**Model mobile crane, 1:50: product brief**

**What and why**
- A hand-worked 1:50 model of a four-axle truck crane with a telescopic boom, outriggers, two hooks and a detachable lattice jib.
- For adult collectors (14+), who pose it as a crane on site and expect a solid feel. It isn't sold as a toy.

**Volume and cost**
- 10,000 a year.
- Factory cost of at most €35 each, with tooling spread over 30,000.

**Fixed by the scale**
- 60 mm wide over the deck, for a 3.0 m carrier.
- Tyres 26.5 mm in diameter, twin tyres on the two rear axles.

**Size and mass**
- Stowed for the road, it fits a display case of 330 × 100 × 100 mm inside (length, width, height).
- 600 g or more, for the feel; 1,000 g at most, for postage.

**What the owner does, with bare hands**
- Rolls it on a table on all four axles.
- Draws out the outriggers until their feet stand at least 110 mm apart across the crane, and lifts every tyre at least 2 mm clear.
- Turns the upper body round and round, without the feet skidding.
- Raises the boom from its rest to at least 65°. It stays at any angle, at any length.
- Draws the boom out to at least 650 mm, from its pivot to the head's pulleys. It stays at any length.
- Winds each hook up and down with at most 3 N of finger force. The hook stays where it is left.
- Lifts 40 g on the main hook, with the boom fully out at 50° or more, standing on the outriggers in any direction.
- Carries the jib along the boom, or hangs it on the boom's head, straight or angled down, without tools.

**Environment**
- Indoors, 10 to 35 °C, on a shelf that may get sun; dusted and handled for years.

The designer's answer:

## What the poses ask for

Almost every function is the same problem: something moves by hand and then stays put. The forces are small. I size the hook for 0.5 N (50 g), above the 40 g asked. With the boom out, its own weight matters more: I estimate 0.75 N m about the foot pin when it is level, and 1.1 N m with the jib drawn out on its head. One jack may briefly carry the whole crane, about 9 N.

## Choices that set the layout

| Choice | Option | At the brief's limits | Result |
|---|---|---|---|
| Shells | ABS | about 350 g in all | too light |
| | aluminium casting | about 600 g in all | no margin on the feel, and its dies wear sooner |
| | zinc casting | about 1,210 g | over 1,000 g |
| | zinc, with the chassis and boom base in aluminium | about 925 g | chosen |
| Outriggers | two beams end to end in one channel | 28 mm beams; at 55 mm out, 2.6 mm is left inside | fall out |
| | two channels side by side | 54 mm beams | chosen |
| Boom | one sliding section | under 2 × 277 = 554 mm | too short |
| | two | 187 mm strokes, in a boom stretched to fill the case | no room to spare |
| | three | 160 mm strokes | chosen |
| Holding the boom up | clamp at the foot pin | 1,100 / (2 × 0.2 × 2.6) = about 1,060 N | loosens as the paint wears |
| | screw in the cylinder | 40 mm of stroke at 0.7 mm pitch = 57 turns | tedious |
| | friction in the cylinder | about 46 N needed | chosen |

## Outriggers that reach past their box

Each box has two 5.55 mm channels, 7.2 mm between centres, opening to opposite sides. A beam draws out 34 mm, which puts the pads 124 mm apart. Its heel then lies 8 mm from the centreline, and the roof bears on it 25.5 mm out. With 9 N on the jack, the heel presses on the base plate with 9 × 36.5 / 17.5 = 19 N, so ribs lead from there to the screws.

The beam's 0.4 mm of play becomes 0.4 × 54 / 17.5 = 1.2 mm at the jack. The axles also drop 0.35 mm in their slots. Lifting the tyres 2 mm therefore takes 3.9 mm of screw, with the pad's 0.3 mm gap: eight turns of M3 × 0.5. That leaves 4.8 mm of thread engaged, and its 3.4° lead locks itself. A rubber button in each beam's heel keeps the beam where it is put.

Four feet aren't enough over the front. With 40 g on the hook and the boom fully out at 50°, I estimate that the crane's balance point runs round a circle of 48,000 g mm / 965 g = 50 mm, about a point 18 mm ahead of the slewing axis. Over the front it comes 68 mm ahead of that axis, which is 11 mm past the front pads. So a fifth jack, with the same stem and pad, screws into a post of the chassis under the nose, 142 mm ahead. Over the sides the pads stand 62 mm out, which leaves 12 mm.

## Turning without dragging the feet

The upper body turns on a 22 mm acetal washer, held by an M4 screw, a wave washer and a lock nut. A preload of 70 N gives 70 × 7.6 mm × 0.2 = 0.11 N m of drag. The wave washer rubs at about 3.5 mm and adds 0.05 N m. The pads skid at about 9 N × 0.3 × 88 mm = 0.24 N m. Both winches ride on the upper body, so no cord limits the turn.

## A boom that stays up and stays out

The cylinder's line passes 24 mm from the foot pin when the boom is down, so 0.75 N m asks for 31 N, and the 1.1 N m with the jib on the head for 46 N. Six dry O-rings on the piston provide it. Each 1.5 mm cord sits in a 1.2 mm gap, a 20% squeeze. I estimate 68 N together, between 52 and 105 N with the friction. Four rings could give as little as 35 N, and the boom would sink under its jib.

The jib's extension is moulded in ABS. In zinc it would weigh 23 g more and ask for 55 N, so for a seventh ring, and the barrel has no room for that without taking some of the boom's 74°.

The three sections measure 13 × 20.8, 10.5 × 17.9 and 8 × 15 mm. As castings with 0.6° of draft, they would taper 2.2 mm a side over 208 mm and wouldn't nest. Extrusions keep their section, but their tolerance asks for 0.5 mm of play. Fully out, that droops the boom by about 0.5° a joint. A pin in a slot stops each section at both ends, and a rubber plug in its heel holds it.

The boom base is cast, since it carries the brackets for the jib. It is open below so that its core can leave, and a separate floor shuts it.

## Winches and hooks

Each crank turns its drum directly. The load pulls with 0.5 × 5.85 = 2.9 N mm; a light coil spring presses the drum on its cheek for an estimated 12 N mm of brake. Winding up takes (12 + 2.9) / 9.9 = 1.5 N at the grip. A ratchet would hold too, but would need a release for lowering.

## A jib that hangs without pins

The stowed jib clicks between lips and two rubber buttons on the boom's right side. At the head, its grooved foot wedges on two ribs with 0.6° of taper. A loose pin sets it straight or 20° down.

## Pieces and how they are made

At 10,000 a year, dies and moulds pay. The cost aim decides the fastening: eleven fittings carry 20 cast studs that are peened over, where screws would add 20 parts. It also puts one air cleaner in two places.

| Pieces | Material | Process | What it asks |
|---|---|---|---|
| Chassis, boom base | aluminium | die casting; painted | open shells, draft, slides for side details; a tapped post for the nose jack |
| Base plate, upper body, boom floor and head, stop blocks, cabs, fittings, beams, jack pads, piston rod, gland, jib lattice and foot, hooks | zinc | die casting; painted or plated | open shells, draft, slides for side details |
| Boom sections | aluminium 6063-T6 | extruded, sawn, slotted, anodised | constant section, 0.5 mm of play |
| Hubs, drums, seats, rope guides, barrel foot, jib link and extension | ABS | moulded | thin walls, draft |
| Barrel | ABS | cut from tube | countersunk mouth for the rings |
| Glazing | clear polystyrene | moulded | a drafted cup |
| Thrust washer | acetal | moulded | flat ring |
| Tyres, plugs, buttons | natural rubber | pressed; the jib's plug cut from cord | coned or domed ends |
| Axles, pins, jack stems, cranks | C10C steel | cut, headed or bent wire | knurls where they grip |
| Sheaves | brass | turned | one chucking |

Bought: tapping screws, O-rings, the slewing screw with its nut and washers, tubular rivets and cord. The brake springs are coiled from wire.

## Order of assembly

1. Peen the fittings to the chassis while its underside is open. Glazing and seats are trapped under their cabs.
2. Build the winches and cylinder, fit them to the upper body, and bolt that to the ring.
3. Lay beams and wheeled axles in from below. One base plate and four screws shut them all in. Screw the five jacks in.
4. Glue on the rope guides, pin the floor into the boom base, nest and pin the sections, then fit the head and sheaves.
5. Pin the boom, rivet the cylinder's rod, reeve the cords, and add hooks and jib.

## Check against the brief

| Target | Verdict |
|---|---|
| 60 mm deck, 26.5 mm tyres, rear twins | met |
| Case 330 × 100 × 100 mm | met: 291 × 86 × 89 mm, with the jib's pin standing out |
| 600 to 1,000 g | 600 g met; 1,000 g not yet shown, as 925 g is an estimate and the first castings must be weighed: aluminium saves 285 g of 1,210 g in the chassis and boom base, whose dies will wear sooner. I must still check that it fills the boom's 1.2 mm walls; a boom base in zinc would bring the crane just over 1,000 g |
| Rolls on four axles | met: all four turn, as 2.5 mm axles in 2.9 mm slots; none steers |
| Feet 110 mm apart | met: 124 mm |
| Tyres 2 mm clear | met, with 4.8 mm of thread left |
| Turns endlessly, feet still | no stop; drag to be tested |
| Boom to 65° | met: 74° |
| Boom stays at any angle | not met with the jib drawn out on the head, as the crane can tip; otherwise to be tested. At the low end of ring friction the six rings hold 52 N, against 31 N when level and fully out, and 46 N with the jib on its head, where the margin is small. I must still work out what the rings lose as they relax; if it is over 6 N, they need shallower grooves. Level over the sides with the jib drawn out, the crane itself tips: 1.1 N m is over 9 N × (45 + 62) mm = 0.96 N m, the most its weight could resist. It tips over the rear too, where longer beams wouldn't help, so the buyer must agree to a least boom angle; the balance without the jib is still to be worked out |
| Boom 650 mm | met: 718 mm, with about 41 mm of each section inside the next |
| Boom stays at any length | to be tested |
| Winding 3 N, hook stays | 1.5 N worked out; brake to be tested |
| 40 g in any direction | met by the estimate above, with the nose jack down, as on many full-size truck cranes; to be tested, above all over the sides, where the beams' play and the boom's droop use up some of the 12 mm |
| Jib stowed or hung | laid out, but open until the two weak spots below are mended |
| Sun, and years of handling | to be tested; the rubber may harden and the clear polystyrene yellow, and EPDM and acrylic must then replace them. From 10 to 35 °C the barrel's 6 mm bore grows only about 0.01 mm, against 0.3 mm of squeeze |
| €35 | not costed, so open until parts and tooling are quoted; peened studs, the shared air cleaner and extruded sections serve it |

Other trade-offs:
- The offset pin is gripped by only 0.04 mm of interference. Some will be loose and may slide out if the model lies on its side. The link's window must grip harder.
- Paint can make the jib's foot seat about 5 mm early on its ribs, so ribs and grooves must be masked, or the grooves widened.
- The pads' 0.6 mm ribs are thin for casting, while the slewing motor and the ball are thick; the caster must still confirm both.
- Raising the boom takes a second hand on the carrier. The rings can ask for up to 105 × 40 / 210 = 20 N at the mouth of the boom base, besides the boom's weight.
- The glued cylinder can't be opened for new rings. Its gland must be made to come off, unless the rings prove to last.

design.py (build123d, millimetres) builds the pieces and their assembly, and ends with product, the parts list, where each made piece names the folder of its shop programs. Its other words: bodies: what moves as one, the first standing still; joins: how the copies of a body hold; joints: a tree, each at 0 in the pose drawn; stops: copies that meet at the end of a range; loops: pins that close a linkage; couples: gears, screws, belts and cables; rolls: how it runs on the floor; springs: their two ends; cables: drawn only; order: each copy with the way it comes from, and how far; show: about six seconds of the product at work; set: formed after fitting; along: threaded on before the wire is fixed; in_place: wound, tied or threaded where it sits; carries: the load of its use; yearly: how many are made in a year; spec: the ratings, loads, sizes and flows of such a product; turn: leaves its place by turning. Part 1 of 3:

FILE: design.py
"""Die-cast model of a four-axle truck crane, 1:50."""
import math

from build123d import *


SIDES = (-1, 1)  # right, left
CUT = Mode.SUBTRACT
DRAFT, CORE_DRAFT, CORE_R, WALL = 1, 1.5, 0.4, 1.5
SEAM, SEAM_DEPTH = 0.5, 0.25
STUD_D, STUD_HOLE, STUD_HEAD_D, STUD_HEAD = 2.2, 2.45, 3.4, 0.7
PEG_D, PEG_HOLE = 2, 2.15  # pegs of the rope guides and stop blocks
BUTTON_D, BUTTON_L, BUTTON_HOLE = 3, 4, 2.8  # domed rubber buttons, which hold the beams and the stowed jib
PIN_PLAY, KNURL_OVER = 0.1, 0.2  # a pin slips through its holes, and its upset, knurled end grips the last one

# Wheels. x = 0 at the last axle.
TYRE_D, TYRE_W, TYRE_BORE, TYRE_LUGS, TRACK = 26.5, 7.5, 12.4, 26, 29.5
AXLES, AXLE_Z = (0, 28.5, 118, 147.5), TYRE_D / 2
AXLE_D, AXLE_L, AXLE_KNURL, HUB_BORE, HUB_DEPTH = 2.5, 54, 8, 2.48, 15.8  # the hubs bottom on the axle, which sets the track
FRONT_HUB = [(0, 0), (0.9, 0), (1, 0.4), (1.7, 0.4), (1.9, -0.5), (3.7, -0.6), (4.4, -1.5), (5.6, -1.6), (6.3, 0.25), (7.5, 0.25), (7.5, -0.8), (6.66, -0.8), (6.56, -7), (5.4, -7), (5.3, -2.9), (2.7, -2.6)]
REAR_HUB = [(0, -1), (3.1, -1.2), (3.9, -1.9), (4.1, -4.6), (5.2, -4.6), (5.6, 0.25), (7, 0.25), (7, -0.8), (6.7, -0.8), (6.55, -14.5), (5.3, -14.5), (5.15, -5.8), (2.7, -5.8)]
HUB_BOLTS, HUB_BOLT_R = 8, 2.7

# Chassis
HALF, FRAME, FRAME_Z, DECK, GUARD_Z = 30, 13.5, 17, 30.5, 30
TAIL, TAIL_Z, NOSE = (-41, -31), 24.5, 192.5
FRONT_SIDE = [(100.8, FRAME_Z), (100.9, 20.5), (103.7, DECK), (NOSE, DECK), (189.8, 18.4), (171, 14.7), (160, 14.7), (160, FRAME_Z)]
REAR_SIDE = [(-16.4, FRAME_Z), (-16, GUARD_Z), (47.3, GUARD_Z), (48.5, FRAME_Z), (48.3, 14), (40, 14), (40, FRAME_Z)]
FRONT_WELL, REAR_WELL, NOSE_ROOM, ARCH_R = (102, 163), (-15.2, 46.3), (164.4, 187.7), 15.2
STEPS = [((163.2, 170.8), (22, 25.4)), ((163.2, 170.8), (16.3, 19.6)), ((42.6, 46.8), (22.8, 25.7)), ((44.7, 47.4), (15.2, 18)), ((-15.2, -11.6), (24.2, 27.7))]
SIDE_LAMP, HATCH_X, HATCH_HALF = ((-13.7, -12.3), (25.1, 26.9)), 186.3, 13
LOCKER, LOCKER_Z, LOCKER_DOOR = (55, 76.5), 14, ((62, 74.5), (15.5, 28))
BUMPER, TOW_X, TOW_Z = 14.5, 196, 21  # tow bar
SLEW_X, RING_R, RING_FLANGE_R, RING_Z, RING_PLATE = 37, 12.3, 14.3, 36.8, 2.5
THRUST_D, THRUST_T, THRUST_PROUD = 22, 0.8, 0.2
PLATE_Z, PLATE_HALF, PLATE_SPINE = AXLE_Z - 1.6, 13.2, 4  # base plate

# Outriggers
BOXES, BOX_W, BOX_END, BOX_Z = (-30.6, 93.5), 16, 29.6, (8.5, 20.3)
BEAM_OFFSET, BEAM_W, BEAM_H, BEAM_L, BEAM_OUT, BEAM_PLAY = 3.6, 5.1, 9.3, 54, 34, 0.4
JACK_Y, SLEEVE_D, SLEEVE_H, BEAM_LUG, CHANNEL_W = 28, 4.6, 19.5, 50.1, 5.55
BEAM_BUTTON, BEAM_BUTTON_DEPTH = (51, 4.5), 3.2  # it rubs on the channel's wall with about 2 N
PAD_D, PAD_H, PAD_Z, PAD_RIBS = 15.6, 4.8, 0.3, 8
STEM_D, STEM_PITCH, STEM_L, STEM_THREAD, STEM_SEAT, SLEEVE_THREAD = 3, 0.5, 15.5, 12, 1.6, 13.5
JACK_UP, JACK_DOWN = 3, 9  # to the end of the thread, and out of it
NOSE_JACK, NOSE_POST_D = (179, 0), 6.4  # a fifth jack, in a post of the chassis, for lifts over the front
SCREWS = [(-20.6, BOX_Z[0]), (sum(AXLES[:2]) / 2, PLATE_Z), (103.2, BOX_Z[0]), (sum(AXLES[2:]) / 2, PLATE_Z)]  # ST2.2 tapping screws
SCREW_PILOT = 2  # cored, and 1.9 at the screw's tip
PLATE_LEVELS = [(-38.4, -16.6, BOX_Z[0]), (-15.6, 36, PLATE_Z), (37.5, 83.6, FRAME_Z), (85, 107.2, BOX_Z[0]), (108.2, 156, PLATE_Z)]
PLATE_WAISTS = [(-22.8, -4.5), (33, 85.7), (101.3, 113.5)]

# On the carrier: the place of each fitting, and its studs
ENGINE_AT, ENGINE_L, ENGINE_HALF, ENGINE_H, ENGINE_STUDS = (136.3, 0, DECK), 40.5, 12.8, 10.5, [(7, 0), (33, 0)]
ENGINE_SIDE_SEAMS, ENGINE_TOP_SEAMS = (7.6, 13, 27.6, 33), (7, 33.6)
REST_AT, REST_STUDS = (132.7, 0, DECK), [(0, -7), (0, 7)]
REST_GATE, REST_GATE_H, REST_HALF, SADDLE = (-9.5, -2), 13.7, 12.8, (-4.2, -0.3)
TANK_AT, TANK_R, TANK_L, TANK_STRAPS = (54.7, -21.3, 23.6), 6.2, 19.6, (1.6, 9.8, 16.6)
TANK_STUDS, TANK_LUG = [(5.7, 5.3), (13.2, 5.3)], 1.3  # it stands on two lugs of the frame
POST_AT, POST_H = (184.8, -25, DECK), 14.2
BATTERY_AT, BATTERY_STUDS = (149.3, 21.5, DECK), [(-4.2, 0), (4.2, 0)]
CLEANER_D, CLEANER_L, CLEANER_STUDS = 6, 9.2, [(0, 0), (3.6, 0)]
FRONT_CLEANER = Pos(133, 20.5, DECK) * Rot(Z=90)

# Cabs: length, lean of the windscreen, half width, height, height of the window sill
DRIVER_CAB, DRIVER_AT = (29.5, 4.5, 8, 27.5, 12.5), (157, 21.8, DECK)
CRANE_CAB, CRANE_CAB_AT = (34, 4, 8.6, 26, 13), (22.3, 21.1, 43)
CAB_BACK, CAB_WALL, CAB_STUDS, GLASS, SEAT_FLOOR = 3.8, 1.1, [(1.9, -3.8), (1.9, 3.8)], 0.9, 1.1

# Upper body
UPPER_Z, WELL, WELL_BACK, WELL_FLOOR, CHEEK = 57.5, 8.5, -13.1, 2.3, 12
UPPER_PLAN = [(-47, -14), (-42, -HALF), (36.4, -HALF), (36.4, -CHEEK), (52.7, -CHEEK), (52.7, CHEEK), (56.4, CHEEK), (56.4, HALF), (-42, HALF), (-47, 14)]
UPPER_ROOM = [(-45.4, -13.8), (-40.9, -28.5), (28, -28.5), (28, -10.2), (-14.7, -10.2), (-14.7, 10.2), (20.4, 10.2), (20.4, 28.5), (-40.9, 28.5), (-45.4, 13.8)]
CHEEK_SIDE = [(-14.8, UPPER_Z), (-14.3, 72.5), (-4.5, 73), (21, 60.5), (27, UPPER_Z)]
UPPER_STEPS = [(29.3, 53), (34.8, 48)]
UPPER_SEAMS = (-27.8, -25.4, -9.1, 18.2)
MOTOR_AT = (48.7, -14.6)
STACK_AT, CLEANER_AT = (0, -20, UPPER_Z), (22, -20, UPPER_Z)
STACK_FOOT_D, STACK_FOOT = 4, 0.5  # sunk in the roof
SLEW_D, SLEW_L, SLEW_GAP = 4, 12, 0.7
PIVOT_PIN = (2.5, 24, 2.5)  # of the boom and the cylinder: diameter, length, length of the knurl

# Winches
WINCH_AT, WINCH_L, WINCH_BASE, WINCH_STUDS = (-30.6, 0, UPPER_Z), 30.8, 5, [(-10, 0), (10, 0)]
DRUM_X, DRUM_Z, DISC_R, WINCH_IN, WINCH_OUT = 8, 13.2, 7.4, 11, 13
GUIDE_AT, GUIDE_BAR = (-1, 23.2), (2, 2 * WINCH_OUT, 1.5)
DRUM_D, DRUM_CORE, DRUM_L, DRUM_FLANGE, WINDING_D, CORD_D = 14.2, 8.5, 21.7, 1.4, 12.3, 0.6
CRANK_D, CRANK_SHANK, CRANK_ARM, CRANK_GRIP, CRANK_R, CRANK_BEND = 2.5, 29.1, 5, 9, 3, 80
CRANK_END, CRANK_POSE = WINCH_OUT + 0.4, (78, 0)
CRANK_KNURL, DRUM_BORE = (11, 18), 2.48  # the knurl drives the drum and keeps the crank in; the two float together
SPRING_D, SPRING_WIRE, SPRING_COILS, SPRING_FREE, SPRING_L, SPRING_ROOM = 4.6, 0.6, 5, 10, 6.5, 6.25  # brakes the drum on its cheek with 12 N mm

# Boom, from its foot pin
FOOT, BOOM_POSE, BOOM_LIFT = (-8, 0, 69), 0.8, 74
BOOM_TOP, BOOM_BOTTOM, BOOM_HALF, BOOM_IN, BOOM_ROOF = 4.8, -19.2, 8.3, 7.1, 1.2
BOOM_HEEL, BOOM_MOUTH, MOUTH_ANGLE = -4.5, 205, 30
MOUTH_SLOPE = math.tan(math.radians(MOUTH_ANGLE))
BOOM_LIP = BOOM_MOUTH + (BOOM_TOP - BOOM_BOTTOM) * MOUTH_SLOPE
BOOM_RIBS, BOOM_PORTS, PORT_D, PORT_Z = (56.5, 89, 108, 130, 146, 161.5, 176, 189.5), (32.5, 99), 12.8, -7.2
RAM_PIN, RAM_LUG = (112.2, -23.8), [(109, -19), (109, -27.3), (116.5, -27.8), (132.5, -19)]
BOOM_GUIDE, EYELET_Z = 4.5, BOOM_BOTTOM - 2
FLOOR_PINS, KEEL, KEEL_W, KEEL_X = (-0.8, 210), 1.6, 6, (116.5, 212.3)  # the rear pin holds the floor, the front one stops the inner section
PIN_D, PIN_HOLE, PIN_GRIP, PIN_HEAD, PIN_TIP = 2, 1.9, WALL + KEEL, (2.8, 0.7), (1.7, 1.05)  # knurled drive pins
JIB_BRACKET, JIB_HOOK, JIB_PAD, REEL_X = 69, 188.5, 182, 80
JIB_STEADY, JIB_BUTTONS = 174, (63, 180)  # the jib's low chord clicks down between two lips and two buttons, with about 4 N at each
# Sliding sections: width, height, heel, top of the mouth, rope guide, stop block
SECTIONS = [(13, 20.8, 4, 212.3, 209.6, 221.6), (10.5, 17.9, 11, 218.9, 215.6, 226.8), (8, 15, 18, 230.7, None, None)]  # 0.5 of play both ways
SECTION_Z, SECTION_WALL, SECTION_FLANGE, SECTION_R, SECTION_OUT = -7.05, 1, 1.2, (0.6, 0.4), 160
SLOT_W = 2.6  # a drive pin's tip runs in the next section's slot
PLUG_D, PLUG_HOLE, PLUG_AT, PLUG_PROUD, PLUG_NOSE = 3.5, 3.3, (3.5, 3.1), 0.8, (1.7, 0.7)
EAR_L, EAR_H, EAR_Y, EAR_PEG = 4.4, 4.4, (1.5, 5.2), 2.9
HEAD_X, HEAD_IN, HEAD_HALF = 229.5, 4.1, 5.6
HEAD_SIDE = [(0, 4.6), (14, 4.3), (12.9, 0.8), (13.3, -17.3), (16.5, -24), (14.2, -31), (5, -31.5), (3.8, -25), (0.5, -20.6), (0, -17.2)]
HEAD_PINS, HEAD_PIN, HEAD_RIB = [(7.8, 0.8), (8.6, -25)], (2, 12, 1.5), 12
HEAD_TIES = [(3, -8.6), (5.6, -12.1)]  # pins through the fly section
JIB_RIB_X, JIB_RIB_Z, JIB_RIB_W, JIB_RIB_Y = 11.7, (-19.5, 0), 2.05, 7.4  # the jib's foot wedges on these tapered ribs
SHEAVE_D, SHEAVE_W, SHEAVE_BORE, SHEAVE_GROOVE, SHEAVE_PITCH, RIVET_D = 10.5, 2.7, 2.15, (1, 1.6), 2.75, 2
RIVET_HOLE = RIVET_D + 0.2

# Lift cylinder, from its lower pin
RAM_AT, BARREL_D, BARREL_BORE, BARREL_SPAN, BARREL_LEAD = (24, 0, 45.5), 8, 6, (5, 74.9), 0.5
ROD_D, ROD_EYE, ROD_RIVET_D, ROD_HOLE = 4, 2.6, 2.5, 2.65
# Six dry O-rings, each squeezed 20% in a groove of its own, drag with about 68 N together and hold the boom up
PISTON_D, PISTON_Z, PISTON_LAND, GROOVE_D, GROOVE_W = 5.8, 8.6, 0.8, 3.6, 1.9
RING_BORE, RING_CORD, RING_COUNT = 3.5, 1.5, 6
GROOVES = [PISTON_Z + PISTON_LAND + GROOVE_W / 2 + k * (GROOVE_W + PISTON_LAND) for k in range(RING_COUNT)]

# Jib, from its lower rivet
JIB_AT, JIB_L, JIB_BOX, JIB_IN = (46.7, -17, 57.8), 176, 145.2, 4.2
JIB_POSTS, BAR_D, TOP_CHORD_D, LOW_CHORD_D = (20, 40.4, 60.4, 80, 97, 120.6, 141.5), 1.6, 1.7, 2.2
TOP_CHORD, LOW_CHORD, JIB_TOP_PIN = (18.5, 12.3), (0.7, 2.4), (-2, 17.9)
LINK_SIDE = [(-2, 19.6), (2.2, 19.8), (2.7, 22), (12.4, 23.3), (15.2, 18.2), (14.6, 14.2), (1.2, 14.9), (1, 16.2), (-2, 16.2)]
LINK_ROOF, LINK_Y, LINK_WINDOW = [(2.7, 22), (12.4, 23.3), (13.1, 22), (2.8, 20.9)], (5, 6.15), (16, 19.7)
# A pin through the link's window and one of the lattice's two holes sets the jib straight, or nose down; it stands part way in
OFFSET_AT, OFFSET_PIN_D, OFFSET_PIN_L, OFFSET_PIN_OUT, OFFSET_KNOB = (10.8, 18.6), 2, 38, 31.5, (4.3, 1.4)
JIB_OFFSET, JIB_EAR, JIB_EAR_D, JIB_EAR_POST = 20, 4.85, 3.8, 16.3
FORK_SIDE, FORK_IN, FORK_OUT, FORK_BAR = [(-17, 18.3), (-10.6, 18.3), (-8.7, -0.5), (-15.2, -0.6)], 6.3, 8.4, 7.4
FORK_GROOVE, FORK_GROOVE_TOP, FORK_GROOVE_Y = (-14, -12), 17.2, 7.6  # for the head's tapered ribs
MAST_AT, MAST_D, MAST_W, MAST_GROOVE = (-8.4, 26.9), 8.6, 2.6, 1  # the cord runs over it to the tip sheave
STINGER_Z, STINGER_W, STINGER_SPAN, STINGER_PIN, STINGER_OUT = (2.6, 10), 5, (-1.3, 176.4), (182, 7.6), 140
JIB_PLUG, JIB_PLUG_Y = (149, 11.15), (-3, 4.5)  # rubber cord across the extension's back, about 4 N

# Hooks
BLOCK_W, BLOCK_TOP, BLOCK_PIVOT, BLOCK_GAP, BLOCK_PLATE, BLOCK_TIE, BLOCK_Z = 18.6, 7, -9.6, 3.4, 1.3, 0, 33.4
BLOCK_BOLTS, HOOK_WRAP = [(7.4, -1.3), (3.4, -7.2)], 232
BALL_D, BALL_BORE, BALL_Z = 12.4, 3.9, 24.3  # the ball and the block hang plumb


def lean(height, angle=DRAFT):
    return abs(height) * math.tan(math.radians(angle))


def both(half):
    return (-half, half)


def about(middle, width):
    return (middle - width / 2, middle + width / 2)


def on(side, span):
    """A span of the left side, on the given side."""
    return tuple(sorted(side * v for v in span))


def block(x, y, z, draft=DRAFT, x1=None, y1=None, radius=0, mode=Mode.ADD):
    """A block over the spans x and y at z[0], drafted toward z[1]. x1, y1: its spans there, if it leans otherwise."""
    height, step = abs(z[1] - z[0]), lean(z[1] - z[0], draft)
    x1, y1 = x1 or (x[0] + step, x[1] - step), y1 or (y[0] + step, y[1] - step)
    way, start = (-1, y[1]) if z[1] > z[0] else (1, y[0])
    near, far = sorted(way * (v - start) for v in y1)
    plane = Plane((x[0], start, z[0]), (1, 0, 0), (0, way, 0))
    wedge = Solid.make_wedge(x[1] - x[0], height, y[1] - y[0], x1[0] - x[0], near, x1[1] - x[0], far, plane)
    add(wedge.fillet(radius, [e for e in wedge.edges() if abs(e.center().Z - z[0]) > 0.01]) if radius else wedge, mode=mode)


def pocket(x, y, z, draft=CORE_DRAFT, **leans):
    """A cored pocket with rounded corners, open at z[0]."""
    block(x, y, z, draft, radius=CORE_R, mode=CUT, **leans)


def box(x, y, z, mode=Mode.ADD):
    block(x, y, z, 0, mode=mode)


def outline(points, radius=0):
    face = Face(Wire.make_polygon(points))
    return face.fillet_2d(radius, face.vertices()) if radius else face


def plate(points, y, radius=0, mode=Mode.ADD):
    """A side view (x, z), extruded over the span y."""
    extrude(Plane.XZ.offset(-y[0]) * outline(points, radius), y[1] - y[0], dir=(0, 1, 0), mode=mode)


def web(points, x, mode=Mode.ADD):
    """An end view (y, z), extruded over the span x."""
    extrude(Plane.YZ.offset(x[0]) * outline(points), x[1] - x[0], dir=(1, 0, 0), mode=mode)


def rod(start, end, d, draft=0, mode=Mode.ADD):
    """A round bar or hole, drafted toward its end."""
    way = Vector(end) - Vector(start)
    plane, r = Plane(start, z_dir=way), d / 2
    add(Solid.make_cone(r, r - lean(way.length, draft), way.length, plane) if draft else Solid.make_cylinder(r, way.length, plane), mode=mode)


def across(at, y, d, mode=Mode.ADD):
    """A boss or hole at (x, z), over the span y."""
    rod((at[0], y[0], at[1]), (at[0], y[1], at[1]), d, mode=mode)


def turned(profile, at=(0, 0, 0), axis=(0, 0, 1), radius=0, mode=Mode.ADD):
    """A profile (r, height), revolved, with its corners rounded."""
    face = outline(profile)
    if radius:
        face = face.fillet_2d(radius, [v for v in face.vertices() if v.X > 0.01])
    add(Plane(at, z_dir=axis) * Solid.revolve(Plane.XZ * face, 360, Axis.Z), mode=mode)


def stud(at, peened, grip=WALL, axis=(0, 0, -1)):
    """A stud through a wall of that grip: as cast, or peened over."""
    r, head = STUD_D / 2, STUD_HEAD_D / 2
    tail = grip + STUD_HEAD * (head / r) ** 2
    end = [(r, grip), (head, grip), (head, grip + STUD_HEAD), (0, grip + STUD_HEAD)] if peened else [(r, tail), (0, tail)]
    turned([(0, 0), (r, 0), *end], at, axis)


def seam(points, y):
    """Panel seams between the corners (x, z) of a frame, in a side wall."""
    face = Plane.XZ.offset(-y[0]) * outline(points)
    extrude(face - Face(face.outer_wire().offset_2d(-SEAM, Kind.INTERSECTION)), y[1] - y[0], dir=(0, 1, 0), mode=CUT)


def corners(x, z):
    return [(x[0], z[0]), (x[1], z[0]), (x[1], z[1]), (x[0], z[1])]


BOOM = Pos(FOOT) * Rot(Y=-BOOM_POSE)
JIB = Pos(JIB_AT)


def boom_point(x, z, y=0):
    return (BOOM * Pos(x, y, z)).position


RAM_WAY = boom_point(*RAM_PIN) - Vector(RAM_AT)
RAM = Location(Plane(RAM_AT, x_dir=(0, 1, 0), z_dir=RAM_WAY))
DECK_HOLES = [(place * Pos(x, y)).position for place, studs in [(Pos(ENGINE_AT), ENGINE_STUDS), (Pos(REST_AT), REST_STUDS), (Pos(DRIVER_AT), CAB_STUDS), (Pos(POST_AT), [(0, 0)]), (Pos(BATTERY_AT), BATTERY_STUDS), (FRONT_CLEANER, CLEANER_STUDS)] for x, y in studs]
TANK_HOLES = [Vector(TANK_AT[0] + x, TANK_AT[1] + y, FRAME_Z + TANK_LUG) for x, y in TANK_STUDS]
UPPER_HOLES = [Vector(at) + (x, y, 0) for at, studs in ((WINCH_AT, WINCH_STUDS), (CLEANER_AT, CLEANER_STUDS), (CRANE_CAB_AT, CAB_STUDS), (STACK_AT, [(0, 0)])) for x, y in studs]

def outrigger_box(x, top):
    """Its two channels open to opposite sides; a beam's stop lug runs up to the frame's wall."""
    inner, beam_top = FRAME - 1.4, BOX_Z[0] + BEAM_H + BEAM_PLAY
    with BuildPart(mode=Mode.PRIVATE) as channels:
        for s in SIDES:
            middle = x - s * BEAM_OFFSET
            for y, z in (((-27.5, HALF + 1), beam_top), ((-27.5, inner), beam_top + 1), (both(inner), (top if middle < TAIL[1] else DECK) - WALL)):
                block(about(middle, CHANNEL_W), on(s, y), (BOX_Z[0], z))
            box(about(middle, BEAM_W), on(s, (JACK_Y - SLEEVE_D / 2 - 0.2, HALF + 1)), (beam_top - 1, BOX_Z[1] + 1))
    with BuildPart(mode=Mode.PRIVATE) as housing:
        for z in BOX_Z:
            block(about(x, BOX_W), both(BOX_END), (FRAME_Z, z), y1=both(BOX_END))
        for s in SIDES:
            for rib in (x, x - s * (2 * BEAM_OFFSET - 0.1)):
                if top == DECK:
                    block(about(rib, 1.3), on(s, (21.4, BOX_END)), (BOX_Z[1], 24.8))
                else:
                    web([(s * inner, BOX_Z[1]), (s * BOX_END, BOX_Z[1]), (s * BOX_END, 22), (s * inner, TAIL_Z - 0.1 if rib == x else 21)], about(rib, 1.3))
            if top == DECK:
                with BuildPart(mode=Mode.PRIVATE) as gusset:
                    web([(s * y, z) for y, z in ((inner, BOX_Z[1]), (20.5, BOX_Z[1]), (20.5, BOX_Z[1] + 1), (FRAME - 0.3, DECK - 0.3), (inner, DECK - 0.3))], (x - BOX_W / 2 + 0.2, x + BOX_W / 2 + 2.5))
                    rod((x, s * 21.6, DECK), (x, s * 21.6, BOX_Z[1] - 1), BOX_W - 0.8, DRAFT, CUT)  # recess for a pad
                add(gusset.part)
                block(about(x, BOX_W - 0.6), on(s, (21, 22.3)), (BOX_Z[1], 23))
                block(about(x + s * 5.6, 3), on(s, (22, 28)), (BOX_Z[1], 24))
            else:
                block((TAIL[0] + 0.6, x - BOX_W / 2 + 1), on(s, (20, 24)), (FRAME_Z, BOX_Z[1] - 0.5))  # tail lamps
    return housing.part, channels.part


def make_chassis(drilled=True):
    roof, inner, skirt = DECK - WALL, FRAME - 1.6, HALF - 1.3
    rim, seat, seat_r = RING_Z - THRUST_PROUD, RING_Z - THRUST_T, THRUST_D / 2 + 0.2
    housings, channels = zip(*map(outrigger_box, BOXES, (TAIL_Z, DECK)))
    with BuildPart() as chassis:
        block((TAIL[1], FRONT_WELL[0] + 4), both(FRAME), (FRAME_Z, DECK))
        block((TAIL[0], TAIL[1] + 2), both(FRAME), (FRAME_Z, TAIL_Z))
        plate(FRONT_SIDE, both(HALF))
        plate(REAR_SIDE, both(HALF))
        block((REAR_WELL[1], LOCKER[1]), (inner, HALF), (FRAME_Z, GUARD_Z), y1=(inner, HALF))
        block(LOCKER, (FRAME, HALF), (FRAME_Z, LOCKER_Z), y1=(FRAME, HALF))
        turned([(0, roof), (RING_FLANGE_R, roof), (RING_FLANGE_R, DECK + 1), (RING_R, DECK + 1), (RING_R - 0.1, rim), (seat_r + 0.1, rim), (seat_r, seat), (0, seat)], (SLEW_X, 0, 0))
        for x, y, z in TANK_HOLES:
            block(about(x, 4.8), (y - 2.7, -FRAME + 0.5), (FRAME_Z, z))
        box((REAR_WELL[0] - 3, FRONT_WELL[1] + 0.5), both(FRAME - 0.1), (10, FRAME_Z), CUT)
        with BuildPart():  # bumper, tow bar and lifting lugs
            plate([(NOSE - 4, TOW_Z), (NOSE + 0.3, TOW_Z), (NOSE, DECK), (NOSE - 4, DECK)], both(BUMPER))
            across((TOW_X, TOW_Z), both(BUMPER - 1), 2)
            for s in SIDES:
                plate([(NOSE - 1, TOW_Z), (TOW_X - 1.4, TOW_Z), (TOW_X - 1.3, TOW_Z - 1.3), (TOW_X + 1.4, TOW_Z - 1.3), (TOW_X + 1.4, TOW_Z + 1.3), (NOSE - 1, TOW_Z + 4)], on(s, (BUMPER - 2, BUMPER - 0.5)))
                plate([(NOSE - 3.4, DECK), (NOSE - 2.6, DECK + 2), (NOSE - 1, DECK + 2), (NOSE - 0.2, DECK)], on(s, (12.6, 14.2)))
        add(housings)
        # cored from below
        add(channels, mode=CUT)
        for s in SIDES:
            pocket(FRONT_WELL, on(s, (FRAME - 0.3, skirt)), (12, roof), x1=(FRONT_WELL[0] + 3, FRONT_WELL[1] - 0.4))
            pocket(REAR_WELL, on(s, (FRAME - 0.3, skirt)), (12, GUARD_Z - 1.4))
        for x in ((BOXES[0] + BOX_W / 2, BOXES[1] - BOX_W / 2), (BOXES[1] + BOX_W / 2, FRONT_WELL[1])):
            pocket(x, both(inner), (FRAME_Z, roof))
        pocket(NOSE_ROOM, both(skirt), (12, roof))
        pocket((REAR_WELL[1] + 3, LOCKER[0]), (FRAME, HALF + 2), (12, GUARD_Z - 1.4))
        pocket((LOCKER[0] + WALL, LOCKER[1] - WALL), (FRAME + 1.2, skirt), (12, GUARD_Z - 1.4))
        rod((SLEW_X, 0, roof), (SLEW_X, 0, RING_Z - RING_PLATE), 2 * (RING_R - WALL), 2, CUT)
        with BuildPart(mode=CUT):  # wheel arches, steps and seams
            for s in SIDES:
                for rear, front in (AXLES[:2], AXLES[2:]):
                    middle, top = (rear + front) / 2, AXLE_Z + ARCH_R
                    with BuildSketch(Plane.XZ.offset(-s * HALF)), Locations((middle, AXLE_Z)):
                        SlotCenterToCenter(front - rear, 2 * ARCH_R)
                        with Locations((0, ARCH_R - 1.3)):
                            Trapezoid(4.8, 2.6, 60, rotation=180, mode=CUT)
                    extrude(amount=2.2, both=True)
                for x, z in STEPS:
                    box(x, on(s, (HALF - 0.7, HALF + 1)), z)
                box((ENGINE_AT[0] + ENGINE_L, HATCH_X), about(s * HATCH_HALF, SEAM), (DECK - SEAM_DEPTH, DECK + 1))
            box(about(HATCH_X, SEAM), both(HATCH_HALF + SEAM / 2), (DECK - SEAM_DEPTH, DECK + 1))
        for s in SIDES:
            box(SIDE_LAMP[0], on(s, (HALF - 0.8, HALF - 0.1)), SIDE_LAMP[1])
        seam(corners(*LOCKER_DOOR), (HALF - SEAM_DEPTH, HALF + 1))
        with BuildPart():  # axle lugs and screw posts
            for x in AXLES:
                for s in SIDES:
                    block(about(x, 8), on(s, (inner, FRAME - 0.2)), (FRAME_Z, PLATE_Z))
                plate(corners(about(x, AXLE_D + 0.4), (PLATE_Z - 3, AXLE_Z + AXLE_D / 2 + 0.04)), both(FRAME), 1.3, CUT)
            for x, z in SCREWS:
                rod((x, 0, roof), (x, 0, z), 5.4, DRAFT)
            rod((*NOSE_JACK, roof), (*NOSE_JACK, BOX_Z[0]), NOSE_POST_D, DRAFT)
            for (x, z), housing in zip(SCREWS[::2], BOXES):
                block((housing + BOX_W / 2 - 0.8, x), both(2.1), (roof, z), 0.6)
        with BuildPart(mode=CUT):  # holes
            for x, z in SCREWS:
                rod((x, 0, z), (x, 0, z + 6.2), SCREW_PILOT, 0.6)
            for at in DECK_HOLES + TANK_HOLES:
                rod(at, at - Vector(0, 0, WALL), STUD_HOLE)
            rod((SLEW_X, 0, DECK), (SLEW_X, 0, RING_Z), SLEW_D + 0.25)
            if drilled:  # and tapped, for the nose jack
                rod((*NOSE_JACK, BOX_Z[0]), (*NOSE_JACK, BOX_Z[0] + SLEEVE_THREAD + 1.5), STEM_D - STEM_PITCH)
                rod((*NOSE_JACK, BOX_Z[0]), (*NOSE_JACK, BOX_Z[0] + SLEEVE_THREAD), STEM_D)
    return chassis.part


def plate_top():
    """The upper face of the base plate, in side view."""
    return [(x, z) for *span, z in PLATE_LEVELS for x in span]


def make_base_plate():
    top = plate_top()
    shifts = [0, *(math.copysign(WALL, b[2] - a[2]) for a, b in zip(PLATE_LEVELS, PLATE_LEVELS[1:]) for _ in SIDES), 0]
    with BuildPart() as base:
        plate(top + [(x + shift, z - WALL) for (x, z), shift in zip(top, shifts)][::-1], both(PLATE_HALF))
        for x in BOXES:
            box(about(x, BOX_W - 0.4), both(BOX_END - 0.3), (BOX_Z[0] - WALL, BOX_Z[0]))
            for s in SIDES:
                box(on(1, (x - s * (BEAM_OFFSET - 2.4), x - s * BOX_W)), on(s, (JACK_Y - 2.5, HALF)), (0, FRAME_Z), CUT)  # room for the jack
        for x in PLATE_WAISTS:
            for s in SIDES:
                box(x, on(s, (PLATE_SPINE, HALF)), (0, DECK), CUT)
        for *x, z in PLATE_LEVELS[::3]:  # ribs carry the beams' heels to the screws
            for s in SIDES:
                block(x, on(s, (2.4, PLATE_SPINE)), (z - WALL, z - WALL - 2.5))
        for x, z in SCREWS:
            rod((x, 0, z), (x, 0, z - WALL), 2.5, mode=CUT)
    return base.part


def make_axle():
    with BuildPart() as axle:
        Cylinder(AXLE_D / 2, AXLE_L)
        chamfer(axle.edges().filter_by(GeomType.CIRCLE), 0.25)
    return axle.part


def hub(profile, bolt_z):
    floor = AXLE_L / 2 - TRACK
    with BuildPart() as part:
        turned(profile + [(2.5, -HUB_DEPTH), (HUB_BORE / 2, -HUB_DEPTH), (HUB_BORE / 2, floor), (0, floor)], radius=0.12)
        with Locations((0, 0, bolt_z)), PolarLocations(HUB_BOLT_R, HUB_BOLTS):
            Cylinder(0.35, 0.9)
    return part.part


def make_front_hub():
    return hub(FRONT_HUB, -0.65)


def make_rear_hub():
    return hub(REAR_HUB, -1.3)


def make_tyre():
    r, w, bore = TYRE_D / 2, TYRE_W / 2, TYRE_BORE / 2
    side = [(bore, w - 0.8), (7.6, w - 0.8), (7.9, w - 0.2), (9.7, w - 0.15), (10, w), (r - 1.2, w - 0.1), (r - 0.1, w - 1.3)]
    with BuildPart() as tyre:
        turned(side + [(r, 0)] + [(a, -b) for a, b in side[::-1]], radius=0.2)
        with BuildPart(mode=CUT):
            for s in SIDES:
                with Locations((0, 0, s * (w / 2 + 0.6))), PolarLocations(r - 0.8, TYRE_LUGS, s * 90 / TYRE_LUGS):
                    Box(3.8, 1.1, w + 0.6)
            turned(corners((bore, r - 0.7), both(w - 0.6)), radius=1.3, mode=CUT)
    return tyre.part


BEAM_SEAT = Vector(BEAM_W / 2 - lean(BEAM_BUTTON[1]) - BEAM_BUTTON_DEPTH, *BEAM_BUTTON)


def make_beam(drilled=True):
    """Its jack stands on the z axis, and it runs along +y."""
    tip = -BEAM_W / 2
    with BuildPart() as beam:
        block(about(0, BEAM_W), (tip, BEAM_L), (0, BEAM_H))
        rod((0, 0, BEAM_H), (0, 0, SLEEVE_H), SLEEVE_D, 0.6)
        box(about(0, 3), (BEAM_LUG, BEAM_L - 0.5), (BEAM_H, BEAM_H + 1.1))  # stop lug
        pocket(about(0, BEAM_W - 2.4), (4, BEAM_BUTTON[0] - 2.8), (0, BEAM_H - 2.5), 2)
        rod(BEAM_SEAT, BEAM_SEAT + (BEAM_W, 0, 0), BUTTON_HOLE, mode=CUT)
        if drilled:
            rod((0, 0, 0), (0, 0, SLEEVE_H), STEM_D - STEM_PITCH, mode=CUT)
            rod((0, 0, 0), (0, 0, SLEEVE_THREAD), STEM_D, mode=CUT)
    return beam.part


def make_button():
    with BuildPart() as button:
        turned([(0, 0), (BUTTON_D / 2 - 0.3, 0), (BUTTON_D / 2, 0.3), (BUTTON_D / 2, BUTTON_L - BUTTON_D / 2), (0, BUTTON_L - BUTTON_D / 2)])
        with Locations((0, 0, BUTTON_L - BUTTON_D / 2)):
            Sphere(BUTTON_D / 2, 0, align=(Align.CENTER, Align.CENTER, Align.MIN))
    return button.part


def make_pad():
    r = PAD_D / 2
    with BuildPart() as pad:
        turned([(STEM_D / 2 - 0.02, STEM_SEAT), (0, STEM_SEAT), (0, 0.5), (2.5, 0.5), (r - 1.4, 0), (r - 0.2, 0), (r, 0.2), (r, 0.9), (5.3, 2.1), (5.1, 2.5), (4.7, 2.45), (2.35, 3.4), (2.3, PAD_H), (STEM_D / 2 - 0.02, PAD_H)])
        with BuildPart(mode=Mode.PRIVATE) as rib:
            plate([(2, 3), (2, 3.8), (r - 0.2, 1.35), (r - 0.2, 0.6)], both(0.3))
        with PolarLocations(0, PAD_RIBS, 20):
            add(rib.part)
    return pad.part


def make_stem():
    r = STEM_D / 2
    with BuildPart() as stem:
        turned([(0, 0), (r - 0.25, 0), (r, 0.25), (r, STEM_L), (0, STEM_L)])
    return stem.part


def make_engine_cover(peened=True):
    top, half = ENGINE_H, ENGINE_HALF
    with BuildPart() as cover:
        plate([(0, 0), (0.3, top), (ENGINE_L - 1.3, top), (ENGINE_L - 0.1, 5), (ENGINE_L, 0)], both(half))
        chamfer(cover.edges().filter_by(Axis.X).group_by(Axis.Z)[-1], 0.4)
        pocket((WALL, ENGINE_L - 2.2), both(half - 1.3), (0, top - 1.3))
        groove = (top - SEAM_DEPTH, top + 1)
        for s in SIDES:
            face = on(s, (half - SEAM_DEPTH, half + 1))
            box((0, ENGINE_L), face, about(top - 1.6, SEAM), CUT)
            for x in ENGINE_SIDE_SEAMS:
                box(about(x, SEAM), face, (0, top - 1.6), CUT)
        for x in ENGINE_TOP_SEAMS:
            box(about(x, SEAM), both(half), groove, CUT)
        for y in (-11, -2.5, 2.5, 11):
            box(ENGINE_TOP_SEAMS, about(y, SEAM), groove, CUT)
        rod((ENGINE_L - 3.6, 0, top), (ENGINE_L - 3.6, 0, top + 0.5), 2)  # filler cap
        for x, y in ENGINE_STUDS:
            rod((x, y, top - 1.3), (x, y, 0), 4.2, CORE_DRAFT)
            stud((x, y, 0), peened)
    return cover.part


def make_boom_rest(peened=True):
    top, (back, front) = FOOT[2] + BOOM_BOTTOM + lean(REST_AT[0] + SADDLE[0] - FOOT[0], BOOM_POSE) - DECK, REST_GATE
    with BuildPart() as rest:
        block(REST_GATE, both(REST_HALF), (0, REST_GATE_H))
        pocket((back + 1.5, front), both(REST_HALF - 1.6), (REST_GATE_H + 1, 10), 2)
        pocket((back + 2.1, front - 1.6), both(HALF), (0, 8))
        block((front - 0.4, 2.3), both(REST_HALF - 0.3), (0, top), x1=(front - 0.2, SADDLE[1]), y1=both(10.6))
        block((SADDLE[0] - 0.2, front), both(10.6), (9.5, top))
        for s in SIDES:
            block((front - 0.2, SADDLE[1]), on(s, (BOOM_HALF + 0.6, 10.6)), (top, top + 2.9))
        block((SADDLE[0] - 1, 5), both(KEEL_W / 2 + 0.6), (top + 1, top - KEEL - 0.4), 3, mode=CUT)  # for the boom's keel
        for x, y in REST_STUDS:
            stud((x, y, 0), peened)
    return rest.part


def make_tank(peened=True):
    """Its axis is x; the air tank's end stands between it and the mudguard."""
    r, end, foot = TANK_R, TANK_L, FRAME_Z + TANK_LUG - TANK_AT[2]
    with BuildPart() as tank:
        turned([(0, -6.3), (4.6, -6.1), (4.3, -4.6), (2.2, -3.2), (1.4, -2.2), (1.4, -1.2), (r - 1.5, -0.7), (r, 0.3), (r, end - 0.5), (r - 1.5, end + 0.4), (0.9, end + 0.8), (0.8, end + 2), (0, end + 2)], axis=(1, 0, 0), radius=0.3)
        for x in TANK_STRAPS:
            rod((x - 0.6, 0, 0), (x + 0.6, 0, 0), 2 * r + 0.6)
        block((2.2, 9.2), (-4.9, 0), (3, r + 0.1))  # tread plate
        with Locations((5.7, -2.45, r + 0.1)), GridLocations(1.15, 1.1, 6, 4):
            Box(0.6, 0.6, 0.5, rotation=(0, 0, 45))
        for x, y in TANK_STUDS:
            rod((x, y, 0), (x, y, foot), 4, CORE_DRAFT)
            stud((x, y, foot), peened, TANK_LUG)
        pocket((1.4, end - 1.4), both(3.6), (-r - 1, r - 2.6), 2)
    return tank.part


def make_post(peened=True):
    with BuildPart() as post:
        turned(corners((0, 1.8), (-2.4, 4.8)), (0, 0, 1.8), (1, 0, 0), 0.4)
        block((-1.9, 3.4), both(1.4), (0, 1.8), 0)
        turned([(0, 2), (1.7, 2), (1.6, POST_H - 2.6), (1.3, POST_H - 2), (1.3, POST_H), (0, POST_H)], (0.6, 0, 0), radius=0.3)
        stud((0, 0, 0), peened)
    return post.part


def make_battery_box(peened=True):
    with BuildPart() as battery:
        block((-6.7, 6.7), both(6), (0, 6.5))
        block((0, 6.5), both(5.8), (6.5, 10), y1=(-5.7, 3.5))
        pocket((-5.5, 5.5), both(4.8), (0, 5.3))
        for x, y in BATTERY_STUDS:
            rod((x, y, 5.3), (x, y, 0), 3.7, CORE_DRAFT)
            stud((x, y, 0), peened)
    return battery.part


def make_air_cleaner(peened=True):
    r, back, pipe = CLEANER_D / 2, -2.3, 1.1
    with BuildPart() as cleaner:
        with BuildSketch(Plane.YZ.offset(back - 2)), Locations((0, r + 0.3)):
            Circle(pipe)
        revolve(axis=Axis((back - 2, 0, r - 1.9), (0, -1, 0)), revolution_arc=90)
        rod((back - 2, 0, r + 0.3), (back + 1, 0, r + 0.3), 2 * pipe)
        rod((back - 4.2, 0, r - 1.9), (back - 4.2, 0, 0), 2 * pipe)
        turned([(0, back - 0.15), (r, back), (r, back + CLEANER_L), (0, back + CLEANER_L + 0.15)], (0, 0, r + 0.2), (1, 0, 0), 0.4)
        turned([(0, 5.5), (1.4, 5.5), (1.4, 7.2), (3.1, 7.5), (3.1, 8.6), (2, 9.8), (0, 10.2)], radius=0.4)  # rain cap
        box((back + 0.6, back + CLEANER_L - 0.6), both(1.5), (0, 1))
        for x, y in CLEANER_STUDS:
            stud((x, y, 0), peened)
    return cleaner.part


def make_stack(peened=True):
    foot = STACK_FOOT_D / 2
    with BuildPart() as stack:
        turned([(0, -STACK_FOOT), (foot, -STACK_FOOT), (foot, 0), (1.3, 0), (1.3, 4.6), (1.9, 5.1), (1.9, 14.8), (1.2, 15.2), (1.2, 17), (0, 17)])
        stud((0, 0, -STACK_FOOT), peened, WALL - STACK_FOOT)
    return stack.part


def cab_room(cab, inset=0, start=0, mode=Mode.ADD):
    """The room in a cab, less an inset all round."""
    length, slope, half, high, _ = cab
    roof = high - 1.3

    def spans(z):
        step = lean(z, 1.1) + inset
        return (CAB_BACK + step, length - 1.2 - slope * z / high - inset), both(half - CAB_WALL - step)

    x1, y1 = spans(roof - inset)
    block(*spans(start), (start, roof - inset), x1=x1, y1=y1, radius=CORE_R, mode=mode)

def cab_shell(cab, peened, skylight):
    length, slope, half, high, sill = cab
    front = [length - slope * z / high for z in (sill - 3, high - 3)]
    door = length - slope - 6.5
    with BuildPart() as shell:
        plate([(0, 0), (0.5, high), (length - slope + 0.6, high), (length - slope + 0.9, high - 1.4), (length - slope * (high - 1.4) / high, high - 1.4), (length, 0)], both(half))
        chamfer(shell.edges().filter_by(Axis.X).group_by(Axis.Z)[-1], 0.5)
        cab_room(cab, mode=CUT)
        plate(corners((door - 12.5, door - 1), (sill, high - 3)), both(half + 1), 0.8, CUT)
        plate([(door + 1.2, sill), (front[0] - 2.2, sill - 3), (front[1] - 2.2, high - 3), (door + 1.2, high - 3)], both(half + 1), 0.5, CUT)
        box((length - slope - 2, length + 1), both(half - 2), (sill - 5, high - 2.6), CUT)
        for s in SIDES:
            face = on(s, (half - SEAM_DEPTH, half + 1))
            seam(corners((door - 14.3, door + 0.35), (1, high - 1.8)), face)
            box((door - 13, door - 10.6), on(s, (half, half + 0.4)), about(sill - 2.5, 0.8))  # handle
        if skylight:
            box((5.5, length - slope - 2.5), both(half - 2.2), (high - 2, high + 1), CUT)
        for x, y in CAB_STUDS:
            stud((x, y, 0), peened)
    return shell.part


def glazing(cab):
    with BuildPart() as glass:
        cab_room(cab, 0.2, SEAT_FLOOR)
        cab_room(cab, 0.2 + GLASS, mode=CUT)
    return glass.part


def seat(cab):
    length, _, half, _, sill = cab
    back = length - 22.5
    with BuildPart() as part:
        box((CAB_BACK + 0.2, length - 1.55), both(half - CAB_WALL - 0.2), (0, SEAT_FLOOR))
        block((back, back + 10.5), both(4.5), (SEAT_FLOOR, sill - 5), 2)
        block((back + 0.3, back + 2.9), both(4.2), (sill - 5, sill + 4.5), x1=(back + 0.5, back + 2.1))
        block((length - 7.8, length - 5), both(4.5), (SEAT_FLOOR, sill - 2), x1=(length - 7.4, length - 5.8))  # dashboard
        pocket((back + 1.4, back + 9.1), both(3.1), (0, sill - 6.3), 2)
    return part.part


def make_driver_cab(peened=True):
    return cab_shell(DRIVER_CAB, peened, False)


def make_crane_cab(peened=True):
    return cab_shell(CRANE_CAB, peened, True)


def make_driver_glazing():
    return glazing(DRIVER_CAB)


def make_crane_glazing():
    return glazing(CRANE_CAB)


def make_driver_seat():
    return seat(DRIVER_CAB)


def make_crane_seat():
    return seat(CRANE_CAB)


def make_upper_body(drilled=True):
    floor, roof, cab_z, (mx, my) = RING_Z + WELL_FLOOR, UPPER_Z - WALL, CRANE_CAB_AT[2], MOTOR_AT
    stop = (Pos(FOOT) * Rot(Y=-BOOM_POSE - BOOM_LIFT) * Pos(BOOM_HEEL, 0, BOOM_TOP)).position.Z
    sky, step = 75, lean(UPPER_Z - RING_Z)
    with BuildPart() as body:
        extrude(Pos(Z=RING_Z) * outline(UPPER_PLAN), UPPER_Z - RING_Z, taper=DRAFT)
        with BuildPart() as cheeks:
            plate(CHEEK_SIDE, both(CHEEK))
            block((-16, 28), both(CHEEK - step), (UPPER_Z, sky), mode=Mode.INTERSECT)
        for s in SIDES:
            block((-14.6, -2.2), on(s, (10, CHEEK + 0.3)), (UPPER_Z, 72.2), x1=(-14.2, -4.6))  # bearing pads of the foot pin
            block((-14.7, -6.3), on(s, (10, 16)), (UPPER_Z, 64.3))
        block((CRANE_CAB_AT[0] - 0.8, 70), (CHEEK - 0.7, 40), (sky, cab_z), mode=CUT)
        for x, z in UPPER_STEPS:
            block((x - lean(sky - z), 70), (-40, -CHEEK + 1), (sky, z), mode=CUT)
        for x, z in ((30, 49), (44, 42)):
            block((x, 70), both(CHEEK + 1), (sky, z), mode=CUT)
        # the boom's well; the top of its back wall stops the boom
        wide = both(WELL + lean(sky - floor))
        pocket((WELL_BACK - 0.1, 70), wide, (sky, floor), DRAFT, x1=(WELL_BACK + 0.3, 70))
        block((-20, 0), wide, (sky, stop), mode=CUT)
        # slewing motor
        block(about(mx, 7.6), (my - 4, -CHEEK + 1), (RING_Z, 39.3))
        turned([(0, 39), (3.7, 39), (3.65, 41.5), (3.4, 41.7), (3.35, 45), (3, 45.3), (2.9, 47.8), (1.55, 48), (1.5, 50.3), (0, 50.3)], (mx, my, 0))
        block((38.5, mx - 2), (my - 0.6, -CHEEK + 1), (RING_Z, 46.8))
        rod((39, my + 0.5, 46.8), (mx - 2, my + 0.5, 46.8), 1.7)
        rod((mx, my, RING_Z), (mx, my, 46), 3.8, 2, CUT)
        # cored from below
        with BuildPart(mode=CUT) as room:
            extrude(Pos(Z=RING_Z) * outline(UPPER_ROOM), roof - RING_Z, taper=1.3)
            fillet(room.edges().filter_by_position(Axis.Z, RING_Z + 1, roof + 1), CORE_R)
        pocket((25, 33.4), (-28.4, -CHEEK - 1.5), (RING_Z, UPPER_STEPS[0][1] - WALL))
        pocket((CRANE_CAB_AT[0] - 0.4, 54.9), (CHEEK + 1.4, 28.5), (RING_Z, cab_z - WALL))
        for s in SIDES:
            for x in UPPER_SEAMS:
                block(about(x, SEAM), on(s, (HALF - SEAM_DEPTH, HALF + 1)), (RING_Z, UPPER_Z), 0, y1=on(s, (HALF - SEAM_DEPTH - step, HALF + 1)), mode=CUT)
            x = UPPER_SEAMS[0]
            extrude(Pos(Z=UPPER_Z) * outline([(x + dx, s * y) for dx, y in ((-0.25, HALF), (0.25, HALF), (-4.25, 14.6), (-4.75, 14.6))]), SEAM_DEPTH, both=True, mode=CUT)
        rod((SLEW_X, 0, RING_Z), (SLEW_X, 0, floor), SLEW_D + 0.25, mode=CUT)
        for at in UPPER_HOLES:
            rod(at, at - (0, 0, WALL), STUD_HOLE, mode=CUT)
        rod(STACK_AT, Vector(STACK_AT) - (0, 0, STACK_FOOT), STACK_FOOT_D + 0.3, mode=CUT)
        for x, _, z in (FOOT, RAM_AT) if drilled else ():
            across((x, z), both(CHEEK + 0.5), PIVOT_PIN[0] + PIN_PLAY, CUT)
    return body.part


def make_thrust_washer():
    return washer(SLEW_D + 0.4, THRUST_D, THRUST_T)


def winch_room(mode=Mode.ADD):
    top = 30
    block(both(WINCH_L), both(WINCH_IN + lean(top - DRUM_Z, 0.6)), (top, WINCH_BASE), 0.6, radius=CORE_R, mode=mode)


def make_winch_frame(peened=True, drilled=True):
    end, (gx, gz) = WINCH_L / 2, GUIDE_AT
    with BuildPart() as frame:
        block(both(end), both(14.5), (0, WINCH_BASE), y1=both(14.5))
        plate([(-end + 0.1, WINCH_BASE), (end - 0.1, WINCH_BASE), (end - 0.3, DRUM_Z), (3, DRUM_Z + 2.8), (-3, DRUM_Z + 2.8), (-end + 0.3, DRUM_Z)], both(WINCH_OUT))
        plate([(gx - 6.5, gz - 4.5), (gx - 1.6, gz + 1.2), (gx + 1.7, gz - 1), (gx - 2, gz - 7.5)], both(WINCH_OUT))
        across(GUIDE_AT, both(WINCH_OUT), 4.6)
        for x in both(DRUM_X):
            turned(corners((0, DISC_R), both(WINCH_OUT + 0.8)), (x, 0, DRUM_Z), (0, 1, 0), 0.4)
            across((x, DRUM_Z), both(HALF), CRANK_D + 0.3, CUT)
            for s in SIDES:
                across((x, DRUM_Z), on(s, (WINCH_OUT, HALF)), 4, CUT)
        winch_room(CUT)
        if drilled:
            across(GUIDE_AT, both(HALF), GUIDE_BAR[0] + PIN_PLAY, CUT)
        pocket(both(end - WALL), both(13), (0, WINCH_BASE - WALL))
        for x, y in WINCH_STUDS:
            rod((x, y, WINCH_BASE - WALL), (x, y, 0), 4, CORE_DRAFT)
            stud((x, y, 0), peened)
    return frame.part


def make_drum():
    end, r = DRUM_L / 2, DRUM_D / 2
    half = [(3, end), (r, end - 0.1), (r, end - DRUM_FLANGE + 0.05), (DRUM_CORE / 2, end - DRUM_FLANGE)]
    with BuildPart() as drum:
        turned([(0, end), *half, *[(a, -b) for a, b in half[::-1]], (0, -end)])
        rod((0, 0, -end), (0, 0, end), DRUM_BORE, mode=CUT)
        rod((0, 0, -end), (0, 0, SPRING_ROOM - end), SPRING_D + 0.7, DRAFT, CUT)
        rod((-r, 2.7, 0), (r, 2.7, 0), 1.1, mode=CUT)  # the cord is knotted through this
    return drum.part


def make_brake_spring():
    return washer(SPRING_D - 2 * SPRING_WIRE, SPRING_D, SPRING_L)


def make_winding():
    """The cord as it lies on the drum."""
    end, r, turns = DRUM_L / 2 - DRUM_FLANGE, WINDING_D / 2 - CORD_D / 2, 23
    pitch = 2 * end / turns
    with BuildPart() as winding:
        with BuildSketch(Plane.XZ):
            with BuildLine():
                for k in range(turns):
                    z = k * pitch - end
                    ThreePointArc((r, z), (r + CORD_D / 2, z + pitch / 2), (r, z + pitch))
                Polyline((r, end), (DRUM_CORE / 2, end), (DRUM_CORE / 2, -end), (r, -end))
            make_face()
        revolve(axis=Axis.Z)
    return winding.part


def make_crank():
    """The shank runs up z, and the arm toward +x."""
    with BuildPart() as crank:
        with BuildLine(Plane.XZ):
            shank = Line((0, 0), (0, CRANK_SHANK))
            first = JernArc(shank @ 1, shank % 1, CRANK_R, -CRANK_BEND)
            arm = Line(first @ 1, first @ 1 + (first % 1) * CRANK_ARM)
            second = JernArc(arm @ 1, arm % 1, CRANK_R, CRANK_BEND)
            Line(second @ 1, second @ 1 + (second % 1) * CRANK_GRIP)
        with BuildSketch():
            Circle(CRANK_D / 2)
        sweep()
        chamfer(crank.faces().filter_by(GeomType.PLANE).edges(), 0.2)
    return crank.part


def boom_room(mode=Mode.ADD):
    """The room in the boom base, open below."""
    low = -30
    block((BOOM_HEEL + 1.1, BOOM_LIP + 5), both(BOOM_IN + lean(BOOM_BOTTOM - low)), (low, BOOM_TOP - BOOM_ROOF), radius=CORE_R, mode=mode)


def chord_z(chord, x):
    return chord[0] + (chord[1] - chord[0]) * x / JIB_L


def under_chord(chord, d, x):
    """How high a chord of the stowed jib lies, at x along the boom."""
    return JIB_AT[2] - FOOT[2] + chord_z(chord, x + FOOT[0] - JIB_AT[0]) - d / 2 - lean(x, BOOM_POSE) - 0.03


BRACKET_Z, HOOK_Z = under_chord(LOW_CHORD, LOW_CHORD_D, JIB_BRACKET), under_chord(TOP_CHORD, TOP_CHORD_D, JIB_HOOK)
STEADY_Z = under_chord(LOW_CHORD, LOW_CHORD_D, JIB_STEADY) - 0.3
BUTTON_SEATS = [Vector(x, JIB_AT[1] + 4.8 + BUTTON_L, under_chord(LOW_CHORD, LOW_CHORD_D, x) + 2.5) for x in JIB_BUTTONS]
